Subject: New bridge measuring machine for machine shops

Hello,

Our customers turn and mill housings, hubs and gearbox cases, and want to check them beside the line. Please design a bridge coordinate measuring machine with a five-axis touch head. We expect to sell 200 a year. It is a middle-priced machine: buyers pay for accuracy, and compare prices on the rest.

The measuring range is 700 x 1000 x 600 mm. Parts weigh up to 1000 kg, set down centrally, and are up to 800 mm wide and 550 mm high. Users clamp them with M8 screws, pulling up to 3 kN each. The stylus must point anywhere from straight down to 10 degrees above level.

Length error should stay within 3 µm plus 4 µm per metre, accepted to ISO 10360-2 at 20 °C. The rooms drift between 15 and 25 °C, so readings must be corrected for temperature. Each axis should run at 300 mm/s and reach that in 0.3 s.

The machine gets 1.7 x 2.3 m of floor under a 3.1 m ceiling, and may weigh 2.3 t without the part. There is single-phase mains of 100 to 240 V, and shop air at 5 bar or more, of which it may use 60 l/min. Results go to a computer by Ethernet.

The operator must be able to stop it both at the machine and from the hand control. The vertical axis must not drop when power or air fails. Hands must be kept from the drives to ISO 13857.

We build machines in our own halls, with cutting, machining, grinding, sheet metal, welding, painting and assembly. Our suppliers cover castings, forgings, mouldings, profiles, formed plastics, printed parts, stonework, rubber, springs, electronics and standard components.

Regards,
Product management

**Design reasoning**

## What the brief fixes

300 mm/s in 0.3 s is 1.0 m/s². I design for 1.33 m/s², which takes 0.23 s.

Temperature is the hardest demand. A glass scale grows about 8 µm per metre and kelvin, so 5 K moves its far end by 40 µm, while the brief allows 7 µm at one metre. Two sensors on each axis and two sockets for workpiece sensors therefore feed a correction.

## What moves, and on what

| Choice | Taken | Alternative | Why it loses |
|---|---|---|---|
| Long axis | bridge moves, about 116 kg | table moves | the part alone needs 1000 kg x 1 m/s² = 1000 N; the bridge needs 116 N |
| Bearings | air pads | ball rails | their friction reverses with the motion and twists a bridge that is pulled at one side |
| Beam | hollow aluminium, 31 kg | solid granite of the same outside, 92 kg | adds 61 kg to the 116 |
| Ram's weight | air cylinder | counterweight | hangs another 8 kg on the carriage |
| Thrust | toothed belt and flexure | ball screw | its runout pushes the slide sideways |

The moving masses are estimates: 83 kg for the bridge, 25 for the carriage, 8 for the ram.

The Y guide is one piece with the granite, 140 mm wide and 70 above the table. The housing limits the slider's length: 472 of slider, 1000 of travel, 80 of overrun and 90 of folded bellows make 1642, in a slot of 1655.

## Keeping the bridge square

Two 100 mm pads on the guide and one 70 mm pad under the leg carry the bridge on three points. Pairs of pads on the guide's flanks, 372 mm apart, steer it.

The belt pulls at one side. With the carriage at the far right, carriage and beam give (33 x 0.81 + 31 x 0.40) x 1.33 = 52 N·m, or 140 N on each flank pair. The sprung pads press with 300 N each, so contact holds.

Those springs are needed. Across 140 mm, aluminium outgrows granite by 140 x 17e-6 x 5 K = 12 µm, more than the 5 to 9 µm film. One side therefore stands on locked studs, and the other on disc springs. Two more sprung pads in a groove of the granite keep the tall bridge from rocking as it speeds up.

The carriage has eight pads round the beam, three of them sprung. The ram has ten on studs, as ram and guide are both aluminium. That makes 27.

The beam is 200 x 130 with 12 mm walls, so I = 20.3e6 mm⁴. The carriage's 324 N at the middle of a 1126 mm span bends it by FL³/48EI = 7 µm. This repeats, so the error map can remove it.

## Drives and the ram

All three drives are built alike: a servo motor, two belt stages and a 24-tooth pulley of 19.1 mm pitch radius.

| Axis | Motor | Reduction | Needed at 1.33 m/s² (estimate) | Rated |
|---|---|---|---|---|
| Y | 100 W, 0.32 N·m | 14.1 | 200 N | 212 N |
| X | 60 W, 0.19 N·m | 10.2 | 67 N | 92 N |
| Z | 60 W, 0.19 N·m | 10.2 | 52 N | 92 N |

The moving masses alone ask 154, 44 and 11 N; the rest allows for the turning parts and drag. Rated force is torque x reduction x 0.9 / 0.0191 m. At 300 mm/s the output turns at 150 rpm and the Y motor at 2110, under its 3000. Each long belt is clamped to its slide through a 1 mm flexure, stiff along the belt and soft across it.

The balance cylinder has a 20 mm bore and an 8 mm rod: 264 mm² x 0.29 MPa = 77 N, against the ram's 78 N. Its piston has 0.03 mm of play and no rubbing seal. The Z brake sits on the countershaft and holds 1.5 x 3.75 / 0.0191 = 295 N.

The head is bought complete. I estimate 0.11 N·m to speed up a level stylus, against 0.1 rated and 0.2 peak; its supplier must confirm this.

## Granite on three points

Three supports can't twist the table. The single right-hand one takes 730 kg of the granite's 1544, 593 kg of a part centred at x = 900, and less than the bridge's 116: under 1440 kg, on a pad rated 1700. Two jacks stand 2 mm clear and catch a tipping table.

## How the pieces are made at 200 a year

| Pieces | Material | Process | What it asks of the shape |
|---|---|---|---|
| Table with guide | granite | bought, lapped | threads in bonded bushes |
| Slider, column, saddle | aluminium A356 | sand cast, milled | 1.5° draft, machined seats |
| Beam, ram | aluminium 6063-T6 | extruded, milled, ground, hard anodised | constant section, stock on the tracks |
| Leg, ram guide, spine, drive housings | aluminium 6063-T6 | sawn from extrusions, drilled, milled or bored where needed | constant section |
| Air pads | aluminium 6061-T6 | turned, hard anodised | round plates |
| Studs, plungers, spring cups | 42CrMo4 | turned | hardened balls |
| Shafts | C45 | turned, ground | one diameter throughout |
| Stand | S235 tube | sawn, welded | square ends |
| Dark covers | DC01 | laser, folded | 1.5 mm sheet |
| Beam covers, flat sides of column and tower | aluminium 5052 | laser, folded | 2 mm sheet |
| Formed column and tower covers | ABS | thermoformed | draft, open rims |
| Joystick lid | PA12 | sintered | no tool |

Scales, read heads, motors, belts, bearings, dampers, air units, supplies and controller are bought. Hard anodising, hardening, zinc plating and blackening are on neither of the brief's lists, of halls or suppliers, so a source must be agreed.

## Cables, air and stopping

Lines run through a chain beside the Y guide, up inside the column, through a second chain behind the beam and into the tower. The head's cable makes a loop there and goes down inside the ram.

Either stop button opens two contactors in series. Relays then put a resistor across each motor, and the Z brake sets. Low bearing or balance air does the same.

Limit switches open 3 mm past the range. Y has 37 mm left after that, but needs an estimated 46 to stop from full speed, so it may end on its damper: ½ x 116 x 0.3² = 5.2 J, against 15 J. X has 12 mm left and needs an estimated 37, so it may too, with 1.5 J.

## Building and servicing it

1. Put the electrics tray into the welded stand and set the granite on it; fit inserts, Y scale and drive.
2. Set the slider on its pads and clamp the Y belt to it, then fit the column and leg.
3. Slide the carriage on to the beam, dowel and bolt the beam across, and fit the X drive and belt.
4. Set the ram's pads on the bench; mount guide, ram and tower frame, then the Z drive, its belt and the head.
5. Fit cables and covers, then map the errors.

The electrics tray draws out at the back. Belts come off over free shaft ends. The hold-down springs are set from below, through holes in the granite.

## Check against the brief

The model that follows still lacks changes named below: a clamp on the ram, a gentler emergency stop and longer dampers for Y, and larger or wider-set flank pads. This holds up its release.

- Range 700 x 1000 x 600: met with the stylus down.
- Stylus direction: met, the head tilts 115°, 25° above level. Over about the lower 60% of the height at the left end, the ram's axis is 50 mm from the housing and about 120 from the column's cover, and the ball reaches 136, so the controller bars a swing to the left there. That swing would only take the ball out of the range: to touch the range's left edge while pointing left, the ram's axis stands 50 + 136 = 186 mm from the housing.
- Part size: met, 885 mm wide and 607 high under the raised stylus.
- Part of 1000 kg: met when central; at the table's right edge it would overload one support.
- M8 clamps at 3 kN: about 2.3 MPa on the glue; pull test to be done.
- Accuracy and temperature correction: to be tested.
- Speed and run-up: met by the drives, as the brief's 1.0 m/s² asks at most 116 + 46 = 162 N of Y's 212; at 1.33 m/s² the Y drive has only 6% in hand, the lift pads 2% and the flank pads nothing. As the masses are estimates, the pads' loads are to be worked out again from weighed parts.
- Floor and height: met, 1470 x 2000 mm over the sensor sockets and screw heads, and 2730 high.
- Mass: met, 1972 kg.
- Mains and Ethernet: met; both supplies take 100 to 240 V.
- Air: the pads run at 4 bar, from the shop's 5; use is estimated at 34 to 40 l/min of the 60 allowed, to be tested.
- Stopping from both places: met by the circuit; distances to be tested.
- Ram held: met while the belts are whole, 295 N against 78; missed if the Z belt or its drive's second belt stage tears, as only the balance air then holds it. A spring-applied clamp for at least 2 x 78 = 156 N, as the ram's mass is an estimate, must therefore grip the ram itself, setting with the Z brake and whenever motor and Z scale disagree; its kind, its place among pads and scale, its release and its weight on the carriage are to be worked out.
- Hands: met behind the beam, where a 20 mm slot allows 120 mm of reach and the belt is 175 away. Other openings are to be checked.
- Cost: not costed.

One trade-off stays open. A lift pad may see 1100 N as the bridge speeds up, and a flank pad 300 + 140 x 2.0 / 1.33 = 510 N in an emergency stop. An 80 mm lift pad floats well at only 720 N, so by area it takes 80 x √(1100/720) = 99 mm. The lift pads are therefore 100 mm, for 720 x (100/80)² = 1125 N. In the middle of the 140 mm guide they would strike the Y scale, so they stand 10 mm to the right. In the overrun they would strike limit switches beside the slider's end, so the Y switches stand 50 mm further out, on 24 mm risers, and a flag on each end of the slider reaches them. Both films need testing, the lift pads' also in an emergency stop, which begins at about 0.3² / 0.046 = 2.0 m/s², and in a stop on the damper, as both load them harder than the run-up. The sums already fail there: 2.0 m/s² takes the lift pads past 1125 N, and the 60 mm flank pads float well at only 440. Y's braking resistor must therefore rise until the stop begins at 1.33 m/s², 68 mm long. As 300 + 140 N still leaves the flank pads nothing in hand, they must grow or stand further apart. At full speed the 12 mm damper averages 0.3² / 0.024 = 3.75 m/s², past the 2.5 that the bridge bears with its hold-down pads, so Y needs a longer one: at least 0.3² / (2 x 1.33) = 34 mm, to load the pads no harder than the run-up.

design.py (build123d, millimetres) builds the pieces and their assembly, and ends with product, the parts list, where each made piece names the folder of its shop programs. Its other words: bodies: what moves as one, the first standing still; joins: how the copies of a body hold; joints: a tree, each at 0 in the pose drawn; stops: copies that meet at the end of a range; couples: gears, screws, belts and cables; followers: pushed along until they touch; cables: drawn only; order: each copy with the way it comes from, and how far; show: about six seconds of the product at work; slings: cloth or cord fast to two bodies; carries: the load of its use; yearly: how many are made in a year; spec: the ratings, loads, sizes and flows of such a product; drives: what moves each axis; tools: tool points with their payload. Part 1 of 5:

FILE: design.py
"""Moving-bridge coordinate measuring machine, 700 x 1000 x 600 mm travel, with a five-axis touch head."""

import math
from collections import defaultdict
from contextlib import contextmanager

from build123d import *


# Where the slides stand, and how far they go from there
BRIDGE_Y, CARRIAGE_X, RAM_Z = 665, 545, 1048  # the beam's front, the ram's axis, the ram's lower end
TRAVELS = {"Y": (-430, 570), "X": (-40, 660), "Z": (-111, 489)}  # the measuring range
TRIP, OVERRUNS = 3, {"Y": 40, "X": 15, "Z": 6}  # so far beyond it the limit switch opens, and the slide has come to its stop
Y_RANGE, X_RANGE, Z_RANGE = ((low - OVERRUNS[axis], high + OVERRUNS[axis]) for axis, (low, high) in TRAVELS.items())
A_RANGE = 115

# Granite, in one piece with the Y guide
TABLE_X, TABLE_LENGTH, TABLE_Z, TABLE_THICK = (190, 1440), 1720, 660, 260
GUIDE_X, GUIDE_W, GUIDE_Z = 260, 140, 730
RACE_Z, RACE_DEPTH = (613, 655), 56  # groove in the left flank, under whose lapped roof the two hold-down pads run
INSERTS_X, INSERTS_Y = (595, 895, 1195), (250, 650, 1050, 1450)
INSERT_D, INSERT_L, INSERT_GROOVES, INSERT_DROP = 16, 26, (-10, -19), 0.5

# Stand
STAND_X, STAND_Y, STAND_Z = (32, 1418), (100, 1700), 70
TUBE, TUBE_WALL, UPRIGHT, UPRIGHT_WALL = 80, 5, 40, 4
CROSS_Y = (400, 860, 1320)
SUPPORTS = [(420, CROSS_Y[0]), (420, CROSS_Y[2]), (1230, CROSS_Y[1])]
ANTI_TIP = [(1230, CROSS_Y[0]), (1230, CROSS_Y[2])]
POST_H, JACK_PLATE, JACK_PLATE_T, ISOLATOR_D, ISOLATOR_T = 140, 100, 20, 130, 15
DISH_T, DISH_SEAT, JACK_NUT_H = 16, (36, 4), 10

# Dark covers
STEEL, STEEL_R = 1.5, 2  # sheet and its inner bend radius
SKIRT_Z = (32, 356)
HOUSING_W, HOUSING_Y, HOUSING_Z, HOUSING_CORNER = 455, (-115, 1885), (400, 852), 45
SLOT_X, SLOT_Y = (95, 375), (45, 1700)
LEDGE_W, LEDGE_Z = 20, 827  # the Y bellows slide on a ledge along each side of the slot
PANEL_Z, PANEL_ANGLE = 795, 41  # lower edge and slope of the switch panel
SWITCHES_X, STOP_BUTTON_X, SWITCH_UP, SWITCH_HOLE = (126, 192, 258), 324, 42, 22.3
BRACKETS_Y, BRACKET_W, BRACKET_T = (15, 565, 1115, 1670), 60, 4
FLOOR_LAP, FLOOR_PORTS = 50, {"loom": (70, 980, 50), "front": (132, -60, 20), "sockets": (104, 145, 20), "rear": (300, 1754, 20)}  # x, y, d
FLOOR_SLOT = (9, 4.8)  # ISO 273 coarse for M4, and 2 mm each way for the threads in the granite: length, width
SOCKETS_Y, SOCKET_Z = (141, 213), 462
AIR_BOX_X, AIR_BOX_FRONT, AIR_BOX_CORNER = (30.5, 353), -107, 36
WINDOW_X, WINDOW_Z = (72, 330), (162, 326)
INLET_Y, INLET_Z, GAUGE_Y, GAUGE_Z = 5, 338, 55, 332

# Air bearings
# At 4 bar a pad takes about 1 l/min and floats 5 to 9 microns high under 1125, 570, 440, 310 or 175 N, by its size.
# Its grooves hold a tenth of the film's volume or less, so the film damps and doesn't hammer.
FILM = 0.05  # air film and the two anodic coats
PAD_T, PAD_GAP, PAD_WALL = 12, 15, 12  # a wall stands PAD_GAP off its track
PAD_PORT_Z, PORT_FLAT, PORT_L, GALLERY_D, PAD_BOSS = 4.5, 0.6, 6, 3, (14, 13.5)  # the boss: diameter, height
LIFT_PAD, LEG_PAD, YAW_PAD, GUIDE_PAD, RAM_PAD = 100, 70, 60, 50, 36  # the two yaw pads, on the Y guide's right flank, hold the bridge square as it brakes
BALL_D, SOCKET_D, SOCKET_DEPTH, STUD_D, STUD_L = 8, 8.2, 4.5, 10, 23
BALL_Z = PAD_BOSS[1] - SOCKET_DEPTH - SOCKET_D / 2 / math.tan(math.radians(59)) + BALL_D / 2 / math.sin(math.radians(59))
RING_GROOVE, BALL_NECK = (9.4, (11.5, 12.8)), (7.6, (0.4, 3))  # an O-ring 7.5 x 1 in the socket snaps behind the ball, and keeps the pad on it
GROOVE_IN, GROOVE_DEPTH = 8, 0.07  # V grooves of 90 degrees: a ring, and a cross from the orifice in the middle
LIFT_BOSS_D, LIFT_RISE, LIFT_RECESS_D, LIFT_GROOVE_DEPTH = 60, 8, 64, 0.1  # a lift pad's boss is wider and higher, so that its face stays flat, and stands in a recess of the slider
ORIFICE_D, JEWEL_D, JEWEL_L = 0.25, 3, 2
CUP_D, CUP_BORE, CUP_Z, STEM_D, STEM_L = 22, 16.5, (4.5, 15, 22.5), 8, 25  # a sprung pad's cup, from the ball's middle: mouth, floor, slotted end
DISC, DISCS, DISC_FREE, DISC_FITTED, CUP_SLACK = (8.2, 16, 0.6), 6, 1.05, 0.825, 0.3  # DIN 2093 B 16: 300 N once the plunger's circlip stands CUP_SLACK off the cup
COLLAR_Z = (6, CUP_Z[1] - DISCS * DISC_FITTED)
KEEPER_W, KEEPER_T, KEEPER_H, KEEPER_REACH, KEEPER_SCREWS = 70, 15, 106, 57, [(x, z) for x in (-22, 22) for z in (67, 95)]
BARB_L, STUD_POCKET_D, DRIVER_SLOT, SLOT_DEPTH = 9, 26, 1.6, 2
MANIFOLD_PORTS, MANIFOLD_H, MANIFOLD_W, MANIFOLD_L, TUBE_HOLE_AT, TUBE_HOLE_D = (-24, -12, 0, 12, 24), 14, 20, 84, 28, 10

# Bridge: y runs from the beam's front
DRAFT, CAST_STOCK = 1.5, 4  # of the sand castings
TRACK_STOCK, GRIND_STOCK, LEAD_IN = 1, 0.15, 1  # on the extrusions' tracks: to mill, to grind, and the chamfer at one end
SLIDER_Y, SLIDER_W, SLIDER_T, SLIDER_DROP = (-100, 372), 216, 24, 64
SLIDER_TOP = GUIDE_Z + PAD_GAP + SLIDER_T
LIFT_PADS_X, LIFT_PADS_Y, SIDE_PADS_Y, SIDE_PAD_Z = 270, (-60, 332), (-50, 322), 697  # the lift pads keep clear of the Y scale, and pass under the dampers
Y_KEEPER_X, Y_KEEPERS_Y, SETTING_HOLE_D = 160, (140, 250), 20  # a forked driver reaches their cups from below, through the granite
COLUMN_AT, COLUMN_FOOT, COLUMN_HEAD, COLUMN_LEAN = (255, 127), (190, 264), (150, 160), (5, -4)
COLUMN_WALL, COLUMN_FLANGE, COLUMN_FLANGE_T, COLUMN_ROOF, COLUMN_CORNER = 8, (204, 334), 20, 22, 20
COLUMN_LEDGE = (26, 2)  # the bolts' milled seat on the flange: width, depth
COLUMN_PORT_D, COLUMN_IN, COLUMN_OUT = 50, (185, 818), (260, 1440)  # cable ports
HAND_HOLE_D, HAND_HOLE_Z = 110, 915  # behind the column's side cover: a hand reaches the manifold's tubes
BEAM_X, BEAM_Z, BEAM_H, BEAM_DEPTH, BEAM_WALL = (140, 1454), 1535, 130, 200, 12
BEAM_TOP = BEAM_Z + BEAM_H
LEG_X, LEG_W, LEG_Y, LEG_WALL, LEG_CROWN, LEG_CLEAR = 1386, 82, (12, 176), 4, 12, 4
LEG_MID = sum(LEG_Y) / 2
STRIP_X, STRIP_Y, STRIP_H = (384, 1344), 22, 38
ALU, ALU_R = 2, 2  # sheet of the white covers and its inner bend radius
HOOD_Y, HOOD_TOP, HOOD_LIP = (50, 375), 1833, 39
GUARD_X, GUARD_W, GUARD_T, KEEPER_SLOT = (STRIP_X[0], BEAM_X[1]), 25, 3, 20  # ISO 13857: through a slot of 20 a hand reaches 120, and the belt is 175 away
TRUNK_Y, TRUNK_Z, TRUNK_KNEE, TRAY_Y = 420, (1644, 1812), 1600, BEAM_DEPTH + GUARD_W + KEEPER_SLOT  # the bulge behind the hood
LOOM_SLOT = (90, 44)  # where the loom comes up from the column
WINDOW_ENDS = (277, 1424)
CAP_W, CAP_T = 35, 6
SHELL, SHELL_DRAFT, SEAM, CEMENT = 3, 2, 0.5, 0.19  # thermoformed covers: wall, draft, the gaps at a trimmed rim and in a glued joint
COLUMN_COVER_X, COLUMN_COVER_Z = (85, 166, 380), (857, 1533)  # left side at the foot and at the top, right side
COLUMN_CREASE_Z, COLUMN_FLARE, COLUMN_BACK, TOE_L, TOE_H, TOE_STEP = 1275, 116, 386, 46, 22, 6
CROWN_H, CROWN_T, CROWN_FACET, CROWN_X = 12, 2.8, 62, ((-281, -2), (-228, -7))  # the flare's crown, the crescent under the crease, and its edges at the foot and past the crease
FLARE_ANGLE = math.atan(COLUMN_FLARE * math.cos(math.radians(SHELL_DRAFT)) / (COLUMN_CREASE_Z - COLUMN_COVER_Z[0]))
CROWN_Z = ((TOE_H - CROWN_H * math.sin(FLARE_ANGLE)) / math.cos(FLARE_ANGLE), (COLUMN_CREASE_Z - COLUMN_COVER_Z[0]) / math.cos(FLARE_ANGLE))  # along the flare

# Carriage: x runs from the ram's axis
RAM_Y, RAM_W, RAM_WALL, RAM_L, RAM_SCREWS = -92, 80, 6, 920, 31
SADDLE_HALF, SADDLE_BOTTOM = 159, 1575
SADDLE_TOP = BEAM_TOP + PAD_GAP + PAD_WALL
SADDLE_Y = (-PAD_GAP - PAD_WALL, BEAM_DEPTH + PAD_GAP + PAD_WALL)
X_PADS_X, X_REAR_PADS_X, X_TOP_PADS_Y, X_FRONT_PAD_Z, X_REAR_PAD_Z = 132, 120, (35, SADDLE_Y[1] - KEEPER_REACH), 1605, 1620  # the rear pads press higher up, against the tower's overhang
GUIDE_BOX_Z, GUIDE_BOX_WALL, GUIDE_BOX_FLANGE, Z_RINGS, Z_PAIR = (1500, 1800), 10, 82, (1555, 1765), 20
GUIDE_BOX_HALF = RAM_W / 2 + PAD_GAP + GUIDE_BOX_WALL
SPINE_Z, SPINE_HALF, SPINE_WEB, SPINE_DEPTH, SPINE_FLANGE = (1696, 2715), 101, 8, 56, 6
SPINE_Y = SADDLE_Y[0]
TOWER_TOP, TOWER_SEAM, TOWER_BOTTOM, TOWER_HALF = 2730, 1676, 1470, 106
TOWER_Y, TOWER_CROWN, TOWER_ARCH = (-174, SPINE_Y, 47, 84), 20, 30  # front corners, the two seams, back
BACK_Z = 1838
WING_L, WING_Z, WING_NOSE, WING_SHOULDER, WING_BACK = 79, (1567, 1775), (-115, -98, -87), -15, 74  # from the rim of the tower's front
RAM_CAP_T, ADAPTER_H, ADAPTER_ROOM, ADAPTER_SHY = 20, 44, 56, 0.3  # the adapter stands back from the tracks, clear of the lowest pads
LINER_D, LINER_BORE, LINER_L, ROD_D, ROD_Z, ROD_HANGER_Z = 24, 20, 670, 8, (1823, 2672), 2640  # balance cylinder
PISTON_PLAY, ROD_PLAY, PISTON_L, PISTON_GROOVES = 0.03, 0.05, 22, (5, 10.5, 16)  # no seal rubs: 7 l/min leak through these gaps, and the piston's grooves centre it
BUSH_D, BUSH_L, BUSH_FLANGE, BUSH_FLOAT, BUSH_SEAT = 12, 16, (15, 2), 0.5, (15.4, 4.6)  # the rod's bush floats in a standing O-ring 12 x 2
SEAT_LEAD, SEAT_LEAD_ANGLE, SEAT_EDGE_R = 1.5, 20, 0.5  # ISO 3601-2: the lead-in by which that ring enters its seat
HEAD_B_Z, HEAD_A_Z, MODULE_Z, STYLUS_Z, TIP_Z, TIP_D = -104, -132, -172, -249, -268, 4

# Belt drives, alike on all three axes: z is the shafts' direction, from the long belt's middle
AXIS_H, DRIVE_BASE_T, DRIVE_X, DRIVE_TOP = 44, 10, (-22, 154), 30
FRONT_WALL, REAR_WALL, DRIVE_FOOT, WALLS_END = (18, 42), (56, 66), 86, (92, 94)  # one wall bears the shafts, the other the motor; both belts come off over the free ends
FINE_PITCH, LONG_PITCH = 3, 5  # GT3 3MGT, which carries 300 N at 15 wide, and HTD 5M
WHEEL_TEETH, PINION_TEETH, QUICK_PINION_TEETH, OUTPUT_TEETH = 60, 16, 22, 24
SHORT_BELT, QUICK_BELT = 81, 84  # teeth
WIDE, NARROW, HUB_L, RIM_T = 15, 9, 8, 1.2  # belt widths; a pulley's hub and flanges
STAGE_1_Z, STAGE_2_Z = 76.5, 52.5
SLEEVE_D, SLEEVE_PLAY, SLEEVE_Z, SLEEVE_THROW = 34, 0.04, (12, FRONT_WALL[1]), 1.5  # the output shaft's eccentric sleeve: turned, it draws the second belt to 140 N
SLEEVE_HEAD, SLEEVE_FLATS, SLEEVE_GROOVE = 40, 36, (32, (23.5, 30.5))
OUTPUT_SHAFT, MID_SHAFT, FLAT = (10, -18, 70), (8, -10, 91), 0.5  # diameter, from, to
OUTPUT_FLATS, MID_FLATS = [(-18, -8), (60, 70)], [(-10, 15), (60, 71), (81, 91)]
OUTPUT_SEATS, MID_SEATS = SLEEVE_Z, FRONT_WALL  # the outer faces of each shaft's bearings
PRESS = 0.02  # interference of bored bearing seats and reamed holes
BEARINGS = {"6000": (10, 26, 8, 15.1), "608": (8, 22, 7, 12.5)}  # bore, outside, width, inner ring
CIRCLIPS = {10: (9.6, 1, 15), 8: (7.6, 0.8, 12)}  # groove, thickness, outside
MOTOR_D, MOTOR_PILOT, MOTOR_SHAFT, MOTOR_PCD, MOTOR_SLIDE = 56, 22, 6, 38, 3
MOTOR_SCREWS = [(x * MOTOR_PCD / 2, y * MOTOR_PCD / 2) for x, y in ((1, 0), (0, 1), (-1, 0), (0, -1))]
BIG_MOTOR_L, SMALL_MOTOR_L = 108, 88
BRAKE_D, BRAKE_L, BRAKE_PCD = 56, 32, 48
DRIVE_SCREWS = [(-14, 76), (84, 49), (146, 76)]  # x, z
IDLER_SCREWS, IDLER_Z, IDLER_BASE_T, IDLER_SLIDE = [(-13, 39), (13, 39)], (12, 52), 8, 8
PITCH_R = OUTPUT_TEETH * LONG_PITCH / (2 * math.pi)
BELT_BACK, BELT_LAND, BELT_TOOTH = {3: 0.8, 5: 1.2}, {3: 0.38, 5: 0.57}, {3: 1.15, 5: 2.1}  # from the pitch line, by pitch
FLEXURE_T, FLEXURE_W, CLAMP_L, CLAMP_REACH, CLAMP_SCREWS = 1, 34, 36, 43, 12
JAW_SQUEEZE, JAW_GROOVE = 0.35, 2.8  # screwed home, the jaw squeezes the belt's back by a fifth, and wedges each tooth's 3 mm root
Y_BELT_X, Y_DRIVE_PLATE_T, Y_IDLER_Y, Y_CLAMP_Y = 395, 12, 1559, 110
X_BELT_Y, X_RISER, X_DRIVE_X, X_IDLER_X, X_CLAMP_X = 135, 20, 301, 1406, 70
Z_BELT_X, Z_DRIVE_Z, Z_IDLER_Z = 18, 2560, 1815

# Scales, switches and stops
SCALE_W, SCALE_T, READ_HEAD, SHIM_T = 14, 3, (40, 16, 10), 4
SCALE_GROOVE, SCALE_SUNK, HEAD_SEAT = 15, {"Y": 2, "X": 2, "Z": 3}, (52, 24, 1)  # a scale lies against one edge of its groove; a head's seat in a casting is milled
Y_SCALE_X, Y_HEAD_Y, Y_HEAD_CABLE_Y, X_SCALE_Y, Z_SCALE_Y, Z_HEAD_Z = 205, -58, 30, 71, 29, 1700  # the Y head comes out at the slider's front
BUFFER_D, BUFFER_L, BUFFER_H = 20, 15, 24  # Z, which its brake stops, ends on rubber
STOP_WALL, STOP_FOOT, STOP_SCREWS, SWITCH_EYE = 10, (32, 14), 16, 6
Y_SWITCH_ASIDE, SWITCH_RISE, FLAG_LEAD, FLAG_FOOT, FLAG_W = 52, 24, 50, 36, 18  # the Y switches stand beyond the lift pads' reach, and a flag leads the slider to them
DAMPER_D, DAMPER_L, DAMPER_STROKE, DAMPER_H = 14, 66, 12, 21  # X and Y end on hydraulic dampers
DAMPER_BLOCK, DAMPER_SCREWS = ((-42, -22), 34, 32), 24  # from the damper's nose; width, height
CHAIN_W, CHAIN_H, CHAIN_WALL, CHAIN_PITCH = 40, 24, 1.5, 30
Y_CHAIN_X, Y_CHAIN_FIXED, Y_CHAIN_BEND, Y_CHAIN_MOVING, TROUGH_Z = 70, 1060, 1370, 300, 567
X_CHAIN_Y, X_CHAIN_FIXED, X_CHAIN_BEND, X_CHAIN_MOVING = 322, 820, 960, -70
BELLOWS_T, X_PLEATS, Y_PLEATS, X_PLEAT_DEPTH, Y_PLEAT_DEPTH = 0.5, 27, 28, 20, 24  # with a 0.5 stiffener a pleat closes to 1.5, so a slide ends on its damper before its bellows is shut
X_BELLOWS_Z, RAIL_D, RAIL_WALL, RAIL_Z = (1672, 1822), 10, 1, 1812  # every pleat of the X bellows hangs on a rail behind the hood's lip, 6 mm over the scale

# Electrics
TRAY_X, TRAY_FRONT, TRAY_T, TRAY_H = (500, 1150), 1290, 2, 130
CONTACTOR, BALANCE_SWITCH_SIZE = (45, 58, 73), (40, 20, 24)
BOARD_T, BOARD_LIFT, BOARD_EDGE = 1.6, 10, 4.5
BOARDS = {"Amplifier board": (90, 96), "Stop board": (150, 84), "Axis board": (76, 52), "Joystick board": (96, 54)}
SOCKETS = {  # keyed connectors on the boards
    "Amplifier board": {"supply": (-29, 37), "motor": (-29, 2), "control": (18, 42)},
    "Stop board": {"power": (-58, 30), "X": (-30, -31), "Y": (-10, -31), "Z": (-50, -31), "logic": (58, 30), "brake": (12, -36), "panel": (-2, 36), "air": (-24, 36), "joystick": (28, 36),
                   "controller": (44, -36), "contactor 0": (67, 11), "contactor 1": (67, -14)},
    "Axis board": {"trunk": (0, -19), "limit 0": (-20, 19), "limit 1": (-7, 19), "sensor 0": (7, 19), "sensor 1": (20, 19), "head 0": (-26, 6), "head 1": (26, 6)},
    "Joystick board": {"cable": (25, 20), "stop": (2, 20), "knob": (-24, 20), "stick 0": (-37, 6), "stick 1": (37, 6), "keypad": (0, -20)}}

# On the table
JOYSTICK_AT, JOYSTICK_BOX, JOYSTICK_H, JOYSTICK_TILT, JOYSTICK_BASE_H, STICKS_X = (1032, 140), (296, 150), 58, 10, 14, 100
FOOT_D, FOOT_H, FOOT_SUNK, FOOT_WEB, FEET = 15, 5, 3, 2, [(x, y) for x in (-125, 125) for y in (-55, 55)]  # rubber feet of the joystick box
SPHERE_AT, SPHERE_H, SPHERE_D = (INSERTS_X[1], INSERTS_Y[1]), 178, 20
RACK_AT, WORKPIECE_AT, WORKPIECE_H, WORKPIECE_BORE = (INSERTS_X[1], INSERTS_Y[2]), (952, 490), 86, 84

PITCH = {2: 0.4, 3: 0.5, 4: 0.7, 5: 0.8, 6: 1, 8: 1.25, 10: 1, 14: 1.5, 20: 2.5, 22: 1.5}  # studs, dampers and spring cups have fine threads
CLEARANCE = {3: 3.4, 4: 4.5, 5: 5.5, 6: 6.6, 8: 9}
CLINCH = {3: (4.2, 6.3, 1.5), 4: (5.4, 7.9, 2)}  # self-clinching nuts: shank, body, height
DOWEL_D, DOWEL_SLOT = 6, (8, 6.03)  # ISO 2338 m6; the second dowel of each pair stands in a slot: length, width
STANDOFF_SHANK, EARTH_STUD = 4.2, (4, 10)  # self-clinching too
CAP_HEADS = {3: (5.5, 2.5), 4: (7, 3), 5: (8.5, 4), 6: (10, 5), 8: (13, 6)}  # ISO 4762: head, key
BUTTON_HEADS = {3: (5.7, 1.65, 2), 4: (7.6, 2.2, 2.5), 5: (9.5, 2.75, 3)}  # ISO 7380: head, height, key

RIGHT, BACK, UP = Vector(1, 0, 0), Vector(0, 1, 0), Vector(0, 0, 1)
LEFT, FRONT, DOWN = -RIGHT, -BACK, -UP
CUT = Mode.SUBTRACT


def tan(degrees):
    return math.tan(math.radians(degrees))


def pad_build(d):
    """A pad's boss diameter, the rise of its boss, and the depth of its grooves."""
    return (LIFT_BOSS_D, LIFT_RISE, LIFT_GROOVE_DEPTH) if d == LIFT_PAD else (PAD_BOSS[0], 0, GROOVE_DEPTH)


def centres(small, large, belt):
    """Distance between two pulleys of the fine pitch, all three given in teeth."""
    half = (belt - (small + large) / 2) * FINE_PITCH / 4
    return half + math.sqrt(half**2 - ((large - small) * FINE_PITCH / (2 * math.pi)) ** 2 / 2)


MID_X = centres(PINION_TEETH, WHEEL_TEETH, SHORT_BELT)
MOTOR_X = {PINION_TEETH: 2 * MID_X, QUICK_PINION_TEETH: MID_X + centres(QUICK_PINION_TEETH, WHEEL_TEETH, QUICK_BELT)}
BELT_SPANS = {"Y": Y_IDLER_Y + Y_DRIVE_PLATE_T + AXIS_H, "X": X_IDLER_X - X_DRIVE_X, "Z": Z_DRIVE_Z - Z_IDLER_Z}
ANCHOR_DROP = BELT_BACK[LONG_PITCH] + FLEXURE_T  # from a long belt's pitch line to the face that carries its flexure


# ---------------------------------------------------------------- features, used inside BuildPart


def at(origin, z=UP, x=None):
    """A place: origin, and the ways in which the piece's z and x point."""
    z = Vector(z)
    return Plane(Vector(origin), x_dir=Vector(x) if x is not None else (RIGHT if abs(z.X) < 0.5 else BACK), z_dir=z).location


def outline(points):
    """A sketch through corners (u, v) or (u, v, radius)."""
    corners, ends = [Vector(*p[:2]) for p in points], []
    for k, corner in enumerate(corners):
        radius = points[k][2] if len(points[k]) > 2 else 0
        before, after = (corners[k - 1] - corner).normalized(), (corners[(k + 1) % len(corners)] - corner).normalized()
        half = math.radians(before.get_angle(after)) / 2
        middle = corner + (before + after).normalized() * (radius / math.sin(half) - radius) if radius else None
        ends.append((corner + before * (radius / math.tan(half)), middle, corner + after * (radius / math.tan(half))))
    with BuildSketch() as sketch:
        with BuildLine():
            for k, (start, middle, end) in enumerate(ends):
                if (ends[k - 1][2] - start).length > 1e-6:
                    Line(ends[k - 1][2], start)
                if middle is not None:
                    ThreePointArc(start, middle, end)
        make_face()
    return sketch.face()


def rectangle(u, v, radius=0):
    return [(u[0], v[0], radius), (u[1], v[0], radius), (u[1], v[1], radius), (u[0], v[1], radius)]


def span(size, middle=0):
    return (middle - size / 2, middle + size / 2)


def folded(path, thickness, radius):
    """Corners of a bent sheet whose metal lies left of the path; a third number is that bend's own inner radius."""
    points, near, far = [Vector(*p[:2]) for p in path], [], []
    for k, point in enumerate(points):
        ways = [(b - a).normalized() for a, b in zip(points[max(k - 1, 0):k + 1], points[max(k - 1, 0) + 1:k + 2])]
        first, last = UP.cross(ways[0]), UP.cross(ways[-1])
        other = point + (first + last) * (thickness / (1 + first.dot(last)))
        inner, turn = path[k][2] if len(path[k]) > 2 else radius, ways[0].cross(ways[-1]).Z
        radii = (0, 0) if abs(turn) < 1e-9 else (inner + thickness, inner) if turn > 0 else (inner, inner + thickness)
        near.append((point.X, point.Y, radii[0]))
        far.append((other.X, other.Y, radii[1]))
    return near + far[::-1]


def prism(axis, points, along, mode=Mode.ADD):
    """Extrudes corners along an axis: (y, z) along X, (x, z) along Y, (x, y) along Z."""
    plane, way = {"X": (Plane.YZ, RIGHT), "Y": (Plane.XZ, BACK), "Z": (Plane.XY, UP)}[axis]
    extrude(Pos(way * along[0]) * (plane * outline(points)), amount=along[1] - along[0], dir=way, mode=mode)


def block(x, y, z, mode=Mode.ADD):
    with Locations((sum(x) / 2, sum(y) / 2, sum(z) / 2)):
        Box(abs(x[1] - x[0]), abs(y[1] - y[0]), abs(z[1] - z[0]), mode=mode)


def rod(d, start, way, length, mode=Mode.ADD):
    with Locations(at(start, way)):
        Cylinder(d / 2, length, align=(Align.CENTER, Align.CENTER, Align.MIN), mode=mode)


def hexagon(flats, start, way, length, mode=Mode.ADD):
    corners = [(flats / math.sqrt(3) * math.cos(k * math.pi / 3), flats / math.sqrt(3) * math.sin(k * math.pi / 3)) for k in range(6)]
    extrude(at(start, way) * outline(corners), amount=length, dir=way, mode=mode)


def turned(profile, start=(0, 0, 0), way=UP, mode=Mode.ADD):
    """Revolves corners (radius, z) about the line from start along way."""
    revolve(at(start, way) * (Plane.XZ * outline(profile)), Axis(start, way), mode=mode)


def drilled(d, start, way, depth):
    turned([(0, 0), (d / 2, 0), (d / 2, depth), (0, depth + d / 2 / tan(59))], start, way, CUT)


def tapped(d, start, way, depth):
    """A blind thread, with the core hole two pitches deeper."""
    drilled(d - PITCH[d], start, way, depth + 2 * PITCH[d])
    rod(d, start, way, depth, CUT)


def lofted(sections, mode=Mode.ADD):
    """Straight walls through (z, corners)."""
    loft([Pos(0, 0, z) * outline(corners) for z, corners in sections], ruled=True, mode=mode)


def oblong(length, width):
    with BuildSketch() as sketch:
        SlotOverall(length, width)
    return sketch.face()


def screw_holes(builder, piece):
    """Every hole and slot that the screws, studs and dowels of the assembly plan need in this piece."""
    for place, size, depth in SLOTS[piece]:
        extrude(place * oblong(*size), amount=depth, mode=CUT)
    for start, way, d, depth, threaded in HOLES[piece].values():
        beyond = depth + 2 * PITCH.get(d, 0) + d / 3 + 0.8
        if threaded and builder.part.solids()[0].is_inside(start + way * beyond):
            tapped(d, start, way, depth)
        else:
            rod(d, start, way, beyond if threaded else depth, CUT)


# ---------------------------------------------------------------- assembly plan: places, fastenings and order

COPIES = {}  # copy: (body, place)
HOLES = defaultdict(dict)  # piece: its holes as (start, way, d, depth, threaded), in its own coordinates
SLOTS = defaultdict(list)  # piece: its slots as (place, (length, width), depth), likewise
JOINS, JOINTS, COUPLES, FOLLOWERS, STOPS, DRIVES, SLINGS = [], [], [], [], [], [], []
STEPS = [[]]  # the order, and the groups that are being built aside
BENCH = {}  # sheet: the steps that fit its nuts, studs and grommets before it is brought in


def triple(vector):
    return [round(v, 4) for v in vector]


def piece_of(copy):
    return copy.rpartition("-")[0]


class Link:
    """A body, with the datum from which places on it are given."""

    def __init__(self, body, datum=Location()):
        self.body, self.datum = body, datum

    def within(self, place=Location(), body=None):
        return Link(body or self.body, self.datum * place)

    def point(self, point):
        return (self.datum * Pos(Vector(point))).position

    def way(self, way):
        return self.point(way) - self.datum.position

    def copy(self, piece, place=Location()):
        name = f"{piece}-{sum(piece_of(c) == piece for c in COPIES) + 1}"
        COPIES[name] = (self.body, self.datum * (place if isinstance(place, Location) else Pos(Vector(place))))
        return name

    def step(self, copies, way, travel):
        STEPS[-1].append({"put": copies, "from": triple(self.way(way)), "travel": travel})

    def put(self, piece, place=Location(), way=UP, travel=40):
        """Places a copy, which comes from that way."""
        name = self.copy(piece, place)
        self.step([name], way, travel)
        return name

    @contextmanager
    def aside(self, name, way, travel):
        """What is put inside this block is built on the bench, and then brought in as one."""
        STEPS.append([])
        yield
        steps = STEPS.pop()
        STEPS[-1].append({"group": name, "steps": steps})
        self.step(["@" + name], way, travel)

    def sheet(self, piece, place=Location(), way=UP, travel=40):
        """Places a sheet that is fitted out on the bench first."""
        copy = self.copy(piece, place)
        with self.aside("fitted " + copy, way, travel):
            self.step([copy], way, travel)
            BENCH[copy] = STEPS[-1]
        return copy

    def fit(self, sheet, piece, point, way, join=None, travel=15):
        """Fits a part to a sheet on the bench; it comes from the way in which its z points."""
        STEPS.append(BENCH[sheet])
        copy = self.put(piece, point if isinstance(point, Location) else at(point, way), way, travel)
        STEPS.pop()
        JOINS.extend([[copy, sheet, join]] if join else [])
        return copy

    def grommet(self, sheet, piece, point, way, d=0, thickness=0):
        """point lies on the face of the sheet that looks that way."""
        if d:
            self.hole(sheet, point, -way, d, thickness)
            self.fit(sheet, piece, point, way, travel=8)
        else:
            BENCH[sheet].append({"put": [self.copy(piece, at(point, way))], "in_place": "wound"})  # a strip, pushed on round the edge of its slot

    def stud(self, sheet, point, way, thickness, piece, high, x=None):
        """A stud that is pressed in from point along way, the piece that lies on it, and its lock nut."""
        point = Vector(point)
        self.hole(sheet, point, way, EARTH_STUD[0], thickness)
        self.fit(sheet, "Stud", at(point, way), -way, "press")
        place = at(point + way * thickness, way, x)
        self.hole(self.fit(sheet, piece, place, way), point + way * thickness, way, CLEARANCE[4], high)
        self.fit(sheet, "Lock nut M4", point + way * (thickness + high), way)
        return self.within(place)

    def hole(self, copy, start, way, d, depth, threaded=False):
        own = Link("", COPIES[copy][1].inverse())
        start, way = own.point(self.point(start)), own.way(self.way(way))
        holes, key = HOLES[piece_of(copy)], (*(round(v, 2) for v in (*start, *way)), d)
        holes[key] = (start, way, d, max(depth, holes[key][3]) if key in holes else depth, threaded)

    def hole_and_slots(self, copy, points, way, d, size, depth):
        """A round hole at the first point places the piece; slots at the others point at it, so that they square the piece and let the distances scatter."""
        first, *others = map(Vector, points)
        self.hole(copy, first, way, d, depth)
        SLOTS[piece_of(copy)] += [(COPIES[copy][1].inverse() * self.datum * at(point, way, first - point), size, depth) for point in others]

    def screws(self, d, length, heads, way, grip, through, into, kind="Screw", travel=5, clinch=0, depth=0):
        """Screws whose heads bear at these points: they pass grip mm of the copies in through, and enter the next one, or the nut in that sheet, clinch thick."""
        for head in map(Vector, heads):
            for copy in through:
                self.hole(copy, head, way, CLEARANCE[d], grip)
            if clinch:
                self.hole(into, head + way * grip, way, CLINCH[d][0], clinch)
                self.fit(into, f"Clinch nut M{d}", head + way * (grip + clinch), way, "press", 5)
            elif into:
                self.hole(into, head + way * grip, way, d, depth or math.ceil(length - grip + 2 * PITCH[d]), True)
        self.step([self.copy(f"{kind} M{d}x{length}", at(head, -way)) for head in heads], -way, length + travel)

    def dowels(self, points, way, through, grip, into):
        """A pair of 6 x 20 dowels, half in each piece, driven along way; points lie on the joint face. With nothing to pass through, they stand ready for the next piece."""
        if through:
            self.hole_and_slots(through, points, -way, DOWEL_D, DOWEL_SLOT, grip)
        for point in map(Vector, points):
            self.hole(into, point, way, DOWEL_D - PRESS, 24)
            JOINS.append([self.put("Dowel", at(point - way * 10, way), -way, grip + 12), into, "press"])

    def hinge(self, name, on, point=(0, 0, 0), axis=UP, **more):
        JOINTS.append({"name": name, "type": "hinge", "on": on.body, "moves": self.body, "at": triple(self.point(point)), "axis": triple(self.way(axis)), **more})


FRAME = Link("frame")
BRIDGE = FRAME.within(Pos(0, BRIDGE_Y, 0), "bridge")
CARRIAGE = BRIDGE.within(Pos(CARRIAGE_X, 0, 0), "carriage")
RAM = CARRIAGE.within(Pos(0, RAM_Y, RAM_Z), "ram")
RAM_GUIDE = CARRIAGE.within(Pos(0, RAM_Y, 0))
PANEL = FRAME.within(Pos(0, HOUSING_Y[0], PANEL_Z) * Rot(PANEL_ANGLE, 0, 0))  # the switch panel's face: y runs up its slope
TRAY = FRAME.within(Pos(TRAY_X[0], TRAY_FRONT, STAND_Z + TUBE + TRAY_T))
AIR_PANEL = FRAME.within(at((AIR_BOX_X[0] + STEEL, STAND_Y[0] - TRAY_T, SKIRT_Z[0]), FRONT))  # x right, y up, z toward the window
JOYSTICK = FRAME.within(Pos(*JOYSTICK_AT, TABLE_Z + FOOT_H - FOOT_SUNK))
JOYSTICK_FACE = Pos(0, 0, JOYSTICK_H) * Rot(JOYSTICK_TILT, 0, 0)
DRIVE = {"Y": FRAME.within(at((Y_BELT_X, -Y_DRIVE_PLATE_T - AXIS_H, TABLE_Z + AXIS_H), LEFT, DOWN)),
         "X": BRIDGE.within(at((X_DRIVE_X, X_BELT_Y, BEAM_TOP + X_RISER + AXIS_H), BACK, LEFT)),
         "Z": CARRIAGE.within(at((Z_BELT_X, SPINE_Y + SPINE_WEB + AXIS_H, Z_DRIVE_Z), LEFT, UP))}
IDLER = {"Y": FRAME.within(at((Y_BELT_X, Y_IDLER_Y, TABLE_Z + AXIS_H), RIGHT, BACK)),
         "X": BRIDGE.within(at((X_IDLER_X, X_BELT_Y, BEAM_TOP + X_RISER + AXIS_H), FRONT, RIGHT)),
         "Z": CARRIAGE.within(at((Z_BELT_X, SPINE_Y + SPINE_WEB + AXIS_H, Z_IDLER_Z), RIGHT, DOWN))}
CLAMP = {"Y": BRIDGE.within(at((Y_BELT_X, Y_CLAMP_Y, TABLE_Z + AXIS_H - PITCH_R - ANCHOR_DROP), UP, BACK)),  # z points into the belt's loop
         "X": CARRIAGE.within(at((X_CLAMP_X, X_BELT_Y, BEAM_TOP + X_RISER + AXIS_H - PITCH_R - ANCHOR_DROP))),
         "Z": RAM.within(at((Z_BELT_X, SPINE_Y + SPINE_WEB + AXIS_H - PITCH_R - ANCHOR_DROP - RAM_Y, RAM_L + RAM_CAP_T / 2), BACK, UP))}
MANIFOLD = {"Y": BRIDGE.within(at((GUIDE_X, 120, SLIDER_TOP), UP, BACK)),
            "X": CARRIAGE.within(at((-75, 100, SADDLE_TOP))),
            "Z": RAM_GUIDE.within(at((0, -GUIDE_BOX_HALF, sum(Z_RINGS) / 2), FRONT, UP))}
AMPLIFIER = {axis: TRAY.within(Pos(70 + 105 * k, 88, 0)) for k, axis in enumerate("ZXY")}
STOP_BOARD = TRAY.within(Pos(100, 190, 0))
CONTACTORS = [TRAY.within(Pos(x, 190, 0)) for x in (240, 300)]
BALANCE_SWITCH = CARRIAGE.within(at((62, SPINE_Y + SPINE_WEB, 2480), BACK, UP))
AXIS_BOARD = {"Y": FRAME.within(at((300, TABLE_LENGTH, 560), BACK, LEFT)),
              "X": BRIDGE.within(at((188, BEAM_DEPTH, 1595), BACK, LEFT)),
              "Z": CARRIAGE.within(at((-52, SPINE_Y + SPINE_WEB, 2060), BACK, UP))}
JOYSTICK_BOARD = JOYSTICK.within(Pos(0, -30, JOYSTICK_BASE_H))
BARBS, LIMITS, READ_HEADS, SENSORS, MOTORS = {}, defaultdict(list), {}, defaultdict(list), {}  # where the tubes and cables end
EARTHS = {}  # the tags on which the earth leads end
TOOTH_AT = {}  # how far each belt clamp stands from its idler


def air_bearing(tag, link, d, point, normal, port, wall, thickness=PAD_WALL, sprung=False):
    """A pad on the track at point, with its orifice and barb. It pivots on a locked stud in the wall behind it or, if it preloads another pad, on a sprung plunger."""
    _, rise, groove = pad_build(d)
    pad = link.within(at(Vector(point) + normal * FILM, normal, port))
    ball = pad.within(Pos(0, 0, BALL_Z + rise))
    link.hole(wall, Vector(point) + normal * (PAD_GAP + rise + thickness), -normal, CUP_D if sprung else STUD_D, thickness + 2.5)
    if sprung:
        with ball.aside(tag + " spring cup", UP, 30):  # screwed in with thread locker
            ball.put("Ball plunger")
            ball.put("Disc springs", (0, 0, COLLAR_Z[1]), UP, 20)
            ball.put("Spring cup", travel=25)
            STEPS[-1].append({"put": [ball.copy("Circlip 8", (0, 0, CUP_Z[2] + CUP_SLACK))], "in_place": "opened"})
    else:
        ball.put("Ball stud", travel=30)
        pad.put("Stud nut", (0, 0, PAD_GAP + rise + thickness - FILM), UP, 15)
    with pad.aside(tag + " pad", DOWN, 8):
        plate = pad.put(f"Air pad {d}")
        JOINS.append([pad.put("Orifice", (0, 0, groove), DOWN, 8), plate, "press"])
        pad.put("Barb", at((d / 2 - PORT_FLAT, 0, PAD_PORT_Z), RIGHT), RIGHT, 10)
        STEPS[-1].append({"put": [pad.copy("Pad ring", (0, 0, sum(RING_GROOVE[1]) / 2 + rise))], "in_place": "opened"})
    BARBS[tag] = (pad, (d / 2 - PORT_FLAT + BARB_L, 0, PAD_PORT_Z))


def keeper(tag, link, place, base):
    """A hook with a pad that runs under its track and holds the slide down; place lies on the face that it is screwed to, with y pointing out."""
    hook = link.within(place)
    with hook.aside(tag + " keeper", BACK, 70):
        arm = hook.put("Keeper")
        air_bearing(tag, hook, GUIDE_PAD, (0, -KEEPER_REACH, PAD_GAP), DOWN, LEFT, arm, sprung=True)
    hook.screws(6, 25, [(x, KEEPER_T, z) for x, z in KEEPER_SCREWS], FRONT, KEEPER_T, [arm], base)


def manifold(axis, base, thickness, ports=(), spare=()):
    """The block that shares out an axis's air; tubes come up through holes beside the ports (x, side), and the spare ports are plugged."""
    link = MANIFOLD[axis]
    with link.aside(axis + " manifold", UP, 40):
        copy = link.put("Manifold")
        for d, point, way in [(4, (x, side * MANIFOLD_W / 2), BACK * side) for x, side in spare] + [(6, (-MANIFOLD_L / 2, 0), LEFT)] * (axis == "Z"):
            JOINS.append([link.put(f"Blanking plug {d}", at((*point, MANIFOLD_H / 2), way), way, 10), copy, "press"])  # the port's collet grips it
    link.screws(3, 20, [(x, 6 * side, MANIFOLD_H) for x, side in ((-35, -1), (35, 1))], DOWN, MANIFOLD_H, [copy], base)
    for x, side in ports:
        link.hole(base, (x, side * TUBE_HOLE_AT, 0), DOWN, TUBE_HOLE_D, thickness + 1)


def board(name, link, base):
    """A board on four standoffs, which are clinched into sheet and screwed into anything thicker."""
    corners = [(x, y) for x in span(BOARDS[name][0] - 2 * BOARD_EDGE) for y in span(BOARDS[name][1] - 2 * BOARD_EDGE)]
    if base in BENCH:
        for corner in corners:
            link.hole(base, (*corner, 0), DOWN, STANDOFF_SHANK, TRAY_T)
            link.fit(base, "Clinch standoff", Pos(*corner, -TRAY_T), DOWN, "press")
    else:
        for corner in corners:
            link.hole(base, (*corner, 0), DOWN, 3, 7, True)
        link.step([link.copy("Board standoff", (*corner, 0)) for corner in corners], UP, 12)
    copy = link.put(name, (0, 0, BOARD_LIFT), UP, 15)
    link.screws(3, 6, [(*corner, BOARD_LIFT + BOARD_T) for corner in corners], DOWN, BOARD_T, [copy], None)


def buffer_on(stop, name, base):
    with stop.aside(name, UP, 10):
        foot = stop.put("Stop block")
        stop.hole(foot, (-BUFFER_L, 0, BUFFER_H), LEFT, 6, STOP_WALL, True)
        buffer = stop.put("Buffer", at((-BUFFER_L, 0, BUFFER_H), RIGHT), RIGHT, 15)
    stop.screws(5, 20, [(-BUFFER_L - STOP_SCREWS, y, STOP_FOOT[1]) for y in (-7, 7)], DOWN, STOP_FOOT[1], [foot], base)
    return buffer


def damper_on(stop, name, base, mover):
    """The slide pushes the damper's rod in, and ends on its nose; the rod's own spring brings it back."""
    (rear, front), _, high = DAMPER_BLOCK
    nose = at((0, 0, DAMPER_H), RIGHT)
    with stop.aside(name, UP, 10):
        foot = stop.put("Damper block")
        stop.hole(foot, (front, 0, DAMPER_H), LEFT, DAMPER_D, front - rear, True)
        body, plunger = stop.copy("Damper body", nose), stop.within(body=name).copy("Damper rod", nose)
        stop.step([body, plunger], RIGHT, DAMPER_L)
        stop.put("Damper nut", at((front, 0, DAMPER_H), RIGHT), RIGHT, 40)
    stop.screws(5, 40, [((rear + front) / 2, y, high) for y in span(DAMPER_SCREWS)], DOWN, high, [foot], base)
    JOINTS.append({"name": name, "type": "slide", "on": stop.body, "moves": name, "at": triple(stop.point(nose.position)), "axis": triple(stop.way(LEFT)), "range": [0, DAMPER_STROKE]})
    STOPS.extend({"joint": name, "at": end, "between": [plunger, body]} for end in (0, DAMPER_STROKE))
    FOLLOWERS.append({"joint": name, "between": [plunger, mover], "toward": -1})
    return body


def end_stop(axis, end, link, place, base, mover, aside):
    """A damper or buffer on its block, and the limit switch beside it, whose eye the slide reaches just past the measuring range."""
    stop, name = link.within(place), f"{axis} stop {len(LIMITS[axis])}"
    STOPS.append({"joint": axis, "at": end, "between": [mover, buffer_on(stop, name, base) if axis == "Z" else damper_on(stop, name, base, mover)]})
    rise, lead = (SWITCH_RISE, FLAG_LEAD) if axis == "Y" else (0, 0)
    sensor = link.within(Pos(aside) * place * Pos(OVERRUNS[axis] - TRIP - SWITCH_EYE - lead, 0, rise))
    under = [sensor.put("Switch riser", (0, 0, -rise))] if rise else []
    sensor.screws(3, 40 if rise else 12, [(-9, y, 6) for y in (-5, 5)], DOWN, 6 + rise, [sensor.put("Limit switch", travel=2), *under], base)
    LIMITS[axis].append(sensor)


def read_head(axis, link, track, wall, thickness, length):
    """track lies on the track, with z into it; the shim is peeled until the head rides 1 mm over the glass."""
    seat = SCALE_T - SCALE_SUNK[axis] + 1 + READ_HEAD[2] + SHIM_T
    head, grip = link.within(track * Pos(0, 0, -seat)), length - SHIM_T - 6
    shim, copy = head.put("Head shim", travel=10), head.put("Read head", (0, 0, SHIM_T), travel=10)
    head.screws(3, length, [(x, 0, -grip) for x in (-14, 14)], UP, grip + SHIM_T, [wall, shim], copy)
    if PAD_GAP + thickness - seat > grip:
        for x in (-14, 14):
            head.hole(wall, (x, 0, -grip), DOWN, 6.5, PAD_GAP + thickness - seat - grip)
    READ_HEADS[axis] = head.within(Pos(0, 0, SHIM_T))


def scale_on(axis, link, track, base):
    """track lies over the middle of the groove; elastic tape lets the glass expand freely."""
    JOINS.append([link.within(track).put(axis + " scale", (0, (SCALE_GROOVE - SCALE_W) / 2, -SCALE_SUNK[axis]), travel=5), base, "glue"])


def thermometer(link, place, base):
    """A temperature sensor, whose lead leaves along x."""
    sensor = link.within(place)
    sensor.screws(3, 10, [(-5, 0, 4)], DOWN, 4, [sensor.put("Temperature sensor", travel=5)], base)
    SENSORS[link.body].append(sensor)


def bearing(size, outer, inner, place, way, seat, shaft):
    rings = [outer.copy(f"Bearing {size} outer", place), inner.copy(f"Bearing {size} inner", place)]
    outer.step(rings, way, 60)
    JOINS.extend([[rings[0], seat, "press"], [rings[1], shaft, "press"]])  # the shaft's k5 interference of a few microns isn't drawn


def pulley(link, teeth, width, bore, z, hub=UP):
    """Places a pulley with its belt's middle at z, and turns its set screws in, with thread locker."""
    wheel = link.within(at((0, 0, z), hub, BACK))
    copy, d = wheel.put(f"Pulley {teeth}T {width} bore {bore}", travel=50), 4 if teeth > QUICK_PINION_TEETH else 3
    for way, seat in zip(set_screws(bore), (bore / 2 - FLAT, bore / 2)):
        wheel.put(f"Set screw M{d}x{d + 2}", at(way * (seat + d + 2) + UP * hub_middle(width), way), way, 15)
    return copy


def set_screws(bore):
    """The first bears on the shaft's flat; on the output shaft a second stands square to it."""
    return [RIGHT, BACK] if bore == OUTPUT_SHAFT[0] else [RIGHT]


def hub_middle(width):
    return width / 2 + 0.5 + RIM_T + HUB_L / 2


def belt_on(link, piece, x, z):
    belt = link.copy(piece, at((x, 0, z), UP, LEFT))
    STEPS[-1].append({"put": [belt], "in_place": "wound"})  # an endless belt, laid slack over both pulleys
    return belt


def drive(axis, base, pinion, motor, torque):
    """Servo motor, two belt stages and the output pulley in their housing; the Z drive also has the brake."""
    link = DRIVE[axis]
    out, mid, rotor = (link.within(Pos(x, 0, 0), f"{axis} {name}") for name, x in (("output", 0), ("countershaft", MID_X), ("rotor", MOTOR_X[pinion])))
    with link.aside(axis + " drive", BACK, 60):
        housing = link.put("Drive housing")
        sleeve = link.put("Eccentric sleeve", (0, -SLEEVE_THROW, 0), DOWN, 30)
        for turning, size, shaft, seat, (front, rear) in zip((out, mid), BEARINGS, ("Output shaft", "Countershaft"), (sleeve, housing), (OUTPUT_SEATS, MID_SEATS)):
            d = BEARINGS[size][0]
            shaft = turning.put(shaft, way=DOWN, travel=115)
            fixed = turning.within(body=link.body)
            bearing(size, fixed, turning, (0, 0, front), DOWN, seat, shaft)
            bearing(size, fixed, turning, (0, 0, rear - BEARINGS[size][2]), UP, seat, shaft)
            for z in (front - CIRCLIPS[d][1], rear):
                STEPS[-1].append({"put": [turning.copy(f"Circlip {d}", (0, 0, z))], "in_place": "opened"})
        wheels = [pulley(out, WHEEL_TEETH, WIDE, OUTPUT_SHAFT[0], STAGE_2_Z), pulley(mid, PINION_TEETH, WIDE, MID_SHAFT[0], STAGE_2_Z)]
        belts = [belt_on(link, "Second stage belt", MID_X, STAGE_2_Z)]
        lock = Vector(0, DRIVE_TOP, sum(SLEEVE_GROOVE[1]) / 2)
        link.hole(housing, lock, FRONT, 6, DRIVE_TOP + SLEEVE_THROW - SLEEVE_D / 2 + 1, True)
        link.put("Set screw M6x12", at((0, SLEEVE_GROOVE[0] / 2 - SLEEVE_THROW + 12, lock.Z), BACK), BACK, 20)
        can = MOTORS[axis] = link.within(at((MOTOR_X[pinion], 0, REAR_WALL[0])))
        parts = [can.copy(motor + " stator"), can.within(body=rotor.body).copy(motor + " rotor")]
        link.step(parts, DOWN, 45)
        wheels += [pulley(mid, WHEEL_TEETH, NARROW, MID_SHAFT[0], STAGE_1_Z), pulley(rotor, pinion, NARROW, MOTOR_SHAFT, STAGE_1_Z), pulley(out, OUTPUT_TEETH, WIDE, OUTPUT_SHAFT[0], 0, DOWN)]
        belts.append(belt_on(link, "First stage belt" if pinion == PINION_TEETH else "Quick stage belt", MOTOR_X[pinion], STAGE_1_Z))
        can.screws(4, 16, [(*point, 10) for point in MOTOR_SCREWS], DOWN, 10, [], parts[0])  # between and beside the belt's runs, so that they are tightened with the belt on
        if axis == "Z":
            brake = link.within(at((MID_X, 0, FRONT_WALL[0]), DOWN, BACK))
            halves = [brake.copy("Brake body"), brake.within(body=mid.body).copy("Brake disc")]
            link.step(halves, DOWN, 40)
            brake.screws(3, 40, [place.position + UP * BRAKE_L for place in PolarLocations(BRAKE_PCD / 2, 3)], DOWN, BRAKE_L, halves[:1], housing)
    link.screws(6, 20 if axis != "Z" else 16, [(x, DRIVE_BASE_T - AXIS_H, z) for x, z in DRIVE_SCREWS], FRONT, DRIVE_BASE_T, [housing], base)
    for turning in (out, mid, rotor):
        turning.hinge(turning.body, link)
    COUPLES.extend([{"follows": mid.body, "drive": out.body, "ratio": WHEEL_TEETH / PINION_TEETH, "between": wheels[1::-1], "belt": belts[0]},
                    {"follows": rotor.body, "drive": mid.body, "ratio": WHEEL_TEETH / pinion, "between": wheels[3:1:-1], "belt": belts[1]}])
    force = round(torque * WHEEL_TEETH**2 / PINION_TEETH / pinion * 0.9 / PITCH_R * 1000)
    DRIVES.append({"joint": axis, "by": parts, "rated": force, "peak": round(1.8 * force), "speed": 300, **({"brake": True} if axis == "Z" else {})})
    return wheels[4]


def long_belt(axis, along, output, base, spacers, length, anchor, packing=()):
    """The idler on its tensioner, the long belt, and the clamp that ties it to the slide through a flexure."""
    link, unit, clamp = IDLER[axis], DRIVE[axis], CLAMP[axis]
    wheel = link.within(body=axis + " idler")
    seat = link.put("Idler base", way=BACK)
    with link.aside(axis + " idler", BACK, 40):
        slide = link.put("Idler block")
        axle = link.put("Idler axle", way=DOWN, travel=30)
        link.put("Lock nut M8", (0, 0, IDLER_Z[0] + 12), UP, 15)
        with link.aside(axis + " idler wheel", DOWN, 30):
            rim = wheel.put("Idler wheel")
            bearing("608", wheel, link, (0, 0, 2), UP, rim, axle)
            bearing("608", wheel, link, (0, 0, -9), DOWN, rim, axle)
        STEPS[-1].append({"put": [link.copy("Circlip 8", (0, 0, -9 - CIRCLIPS[8][1]))], "in_place": "opened"})
    top = IDLER_BASE_T + 10
    link.screws(6, length, [(x, top - AXIS_H, z) for x, z in IDLER_SCREWS], FRONT, top + X_RISER * len(spacers), [seat, *spacers], base)
    link.screws(5, 40, [(42, -22, 18)], LEFT, 28, [seat], slide, depth=18)  # draws the belt to 250 N; the two M6 then clamp the block
    wheel.hinge(wheel.body, link)
    flexure = clamp.put("Flexure", travel=10)
    drop = sum(t for _, t in packing)
    clamp.screws(4, 25 if packing else 10, [(0, y, FLEXURE_T) for y in span(2 * CLAMP_SCREWS)], DOWN, FLEXURE_T + drop, [flexure, *(c for c, _ in packing)], anchor)
    belt = belt_on(link, axis + " belt", 0, 0)
    under = clamp.put("Clamp plate", (CLAMP_REACH, 0, 0), DOWN, 3)
    jaw = clamp.put("Clamp jaw", (CLAMP_REACH, 0, FLEXURE_T), UP, 10)
    clamp.screws(4, 14, [(CLAMP_REACH + x, y, FLEXURE_T + 8) for x in (-10, 10) for y in span(2 * CLAMP_SCREWS)], DOWN, FLEXURE_T + 8, [jaw, flexure], under)
    TOOTH_AT[axis] = abs((clamp.point((CLAMP_REACH, 0, 0)) - link.point((0, 0, 0))).dot(along))
    turn = unit.way(UP).cross(-clamp.way(UP)).dot(along)
    COUPLES.extend([{"follows": axis + " output", "drive": axis, "ratio": round(turn * math.degrees(1 / PITCH_R), 4), "between": [output, jaw], "belt": belt},
                    {"follows": wheel.body, "drive": axis + " output", "ratio": round(unit.way(UP).dot(link.way(UP))), "between": [rim, output], "belt": belt}])


def bellows(piece, fixed, moving, place, ends):
    copy = moving.put(piece, place)
    JOINS.extend([copy, end, "glue"] for end in ends)  # self-adhesive hook-and-loop tape on the end frames, which pull off by hand
    SLINGS.append([copy, fixed.body, moving.body])  # it folds with the slide and is never taut
    return copy

def chain(piece, fixed, moving, place, size, trough, bracket):
    """An energy chain, screwed to its trough and to the bracket on the slide."""
    link = fixed.within(place)
    rider = link.within(body=moving.body)
    copy = rider.put(piece, way=BACK, travel=10)
    link.screws(3, 6, [(10, y, CHAIN_WALL) for y in (-14, 14)], DOWN, CHAIN_WALL, [copy], trough, clinch=TRAY_T)
    rider.screws(3, 6, [(size[0] - size[1] + 10, y, size[2] - CHAIN_WALL) for y in (-14, 14)], UP, CHAIN_WALL, [copy], bracket)
    SLINGS.append([copy, fixed.body, moving.body])  # hinged links that roll along the trough and are never taut


Y_CHAIN = (Y_CHAIN_BEND - Y_CHAIN_FIXED, Y_CHAIN_BEND - BRIDGE_Y - Y_CHAIN_MOVING, SLIDER_TOP - TROUGH_Z - TRAY_T)  # lower run, upper run, height
X_CHAIN = (X_CHAIN_BEND - X_CHAIN_FIXED, X_CHAIN_BEND - CARRIAGE_X - X_CHAIN_MOVING, SADDLE_TOP - BEAM_Z - ALU)
DARK, WHITE = "Black button screw", "White button screw"


def plan_stand():
    """The welded frame with its feet, and the three supports and two anti-tip jacks under the granite."""
    middle, top = STAND_Z + TUBE / 2, STAND_Z + TUBE
    sides = [FRAME.put("Side tube", at((STAND_X[0] + TUBE / 2, sum(STAND_Y) / 2, middle), UP, BACK))]
    ends = [FRAME.put("End tube", at((sum(STAND_X) / 2, y, middle), UP, x), RIGHT) for y, x in ((STAND_Y[0] + TUBE / 2, RIGHT), (STAND_Y[1] - TUBE / 2, LEFT))]
    crosses = {y: FRAME.put("Cross tube", (sum(STAND_X) / 2, y, middle), RIGHT) for y in CROSS_Y}
    sides.append(FRAME.put("Side tube", at((STAND_X[1] - TUBE / 2, sum(STAND_Y) / 2, middle), UP, FRONT), RIGHT))
    JOINS.extend([tube, side, "weld"] for tube in (*ends, *crosses.values()) for side in sides)  # MAG fillets
    uprights = {}
    for i, j, turn in ((0, 0, RIGHT), (1, 0, BACK), (1, 1, LEFT), (0, 1, FRONT)):
        uprights[i, j] = FRAME.put("Corner upright", at((STAND_X[i] + (0.5 - i) * UPRIGHT, STAND_Y[j] + (0.5 - j) * UPRIGHT, top), UP, turn))
        JOINS.append([uprights[i, j], sides[i], "weld"])
    for x, y in SUPPORTS + ANTI_TIP:
        post = FRAME.put("Post", (x, y, top))
        JOINS.extend([[post, crosses[y], "weld"], [FRAME.put("Jack plate", (x, y, top + POST_H)), post, "weld"],
                      [FRAME.put("Jack plate", (x, y, STAND_Z - JACK_PLATE_T), DOWN), crosses[y], "weld"]])
        FRAME.hole(crosses[y], (x, y, STAND_Z), UP, 24, TUBE_WALL)
    for x, y in SUPPORTS + ANTI_TIP:
        with FRAME.aside(f"foot at {x} {y}", DOWN, 70):
            FRAME.put("Levelling foot", (x, y, 0))
            FRAME.put("Jack nut", (x, y, STAND_Z - JACK_PLATE_T - JACK_NUT_H), UP, 90)
    under = TABLE_Z - TABLE_THICK
    for x, y in SUPPORTS + ANTI_TIP:
        with FRAME.aside(f"jack at {x} {y}", UP, 50):
            FRAME.put(*(("Support bolt", (x, y, under - ISOLATOR_T - DISH_T + DISH_SEAT[1] - 12.5)) if (x, y) in SUPPORTS else ("Anti-tip bolt", (x, y, under - 14.5))))
            FRAME.put("Jack nut", (x, y, top + POST_H + JACK_PLATE_T), DOWN, 60)
    isolators = []
    for x, y in SUPPORTS:
        dish = FRAME.put("Support dish", (x, y, under - ISOLATOR_T))
        isolators.append(FRAME.put("Isolator", (x, y, under - ISOLATOR_T)))
        JOINS.append([isolators[-1], dish, "glue"])
    return sides, ends, crosses, uprights, isolators


SUPPLIES = {"Motor supply": ((215, 115, 30), (150, 50), (150, 297)), "Logic supply": ((129, 97, 30), (105, 77), (565, 285)), "Controller": ((240, 170, 60), (200, 100), (500, 135))}  # size, screws, place
MAINS_X, MAINS_Z = 390, 70
EARTH_BAR_AT, EARTH_BAR, EARTH_Z, TAG_T = (390, 262), (84, 8, 10), 215, 0.8
ETHERNET_CLIP, CLIP_T, CLIP_REACH = (627, 12), 1.2, 11
INLET = TRAY.within(at((MAINS_X, STAND_Y[1] - 4 - TRAY_FRONT, MAINS_Z), BACK, RIGHT))
C14 = (span(22), (2, 19))  # the well of the IEC 60320 C14 inlet


def plan_electrics(front, rear):
    """Supplies, controller, stop circuit and amplifiers on one tray, which draws out to the back once the rear skirt is off."""
    with TRAY.aside("electrics", UP, 260):
        tray = TRAY.sheet("Electrics tray")
        EARTHS["tray"] = TRAY.stud(tray, (MAINS_X - 60, 315, -TRAY_T), UP, TRAY_T, "Earth tag", TAG_T)
        TRAY.stud(tray, (ETHERNET_CLIP[0] + CLIP_REACH, ETHERNET_CLIP[1], -TRAY_T), UP, TRAY_T, "Cable clip 6", 2 * CLIP_T)
        TRAY.screws(4, 14, [(x, EARTH_BAR_AT[1], EARTH_BAR[2]) for x in span(EARTH_BAR[0] - 12, EARTH_BAR_AT[0])], DOWN, EARTH_BAR[2], [TRAY.put("Earth bar", (*EARTH_BAR_AT, 0))], tray, clinch=TRAY_T)
        for name, (_, pitch, place) in SUPPLIES.items():
            unit = TRAY.put(name, (*place, 0))
            size = (3, 4) if name == "Logic supply" else (4, 6)  # a longer screw could touch live parts
            TRAY.screws(*size, [(x, y, -TRAY_T) for x in span(pitch[0], place[0]) for y in span(pitch[1], place[1])], UP, TRAY_T, [tray], unit)
        for link in AMPLIFIER.values():
            board("Amplifier board", link, tray)
        board("Stop board", STOP_BOARD, tray)
        for link in CONTACTORS:
            link.screws(4, 8, [(17.5 * side, 35 * side, 4) for side in (-1, 1)], DOWN, 4, [link.put("Contactor")], tray, clinch=TRAY_T)
        INLET.screws(3, 8, [(x, 0, 3) for x in (-20, 20)], DOWN, 3, [INLET.put("Mains inlet")], tray, clinch=TRAY_T)
    width = TRAY_X[1] - TRAY_X[0]
    TRAY.screws(5, 8, [(x, 14, 0) for x in (50, width - 50)], DOWN, TRAY_T, [tray], front)
    TRAY.screws(5, 8, [(x, 380, 0) for x in (12, width - 12)], DOWN, TRAY_T, [tray], rear)
    tag = EARTHS["stand"] = TRAY.within(at((width + 60, 360, -TRAY_T), UP, LEFT))
    tag.screws(4, 6, [(0, 0, TAG_T)], DOWN, TAG_T, [tag.put("Earth tag")], rear)  # on a spot that is masked from the powder
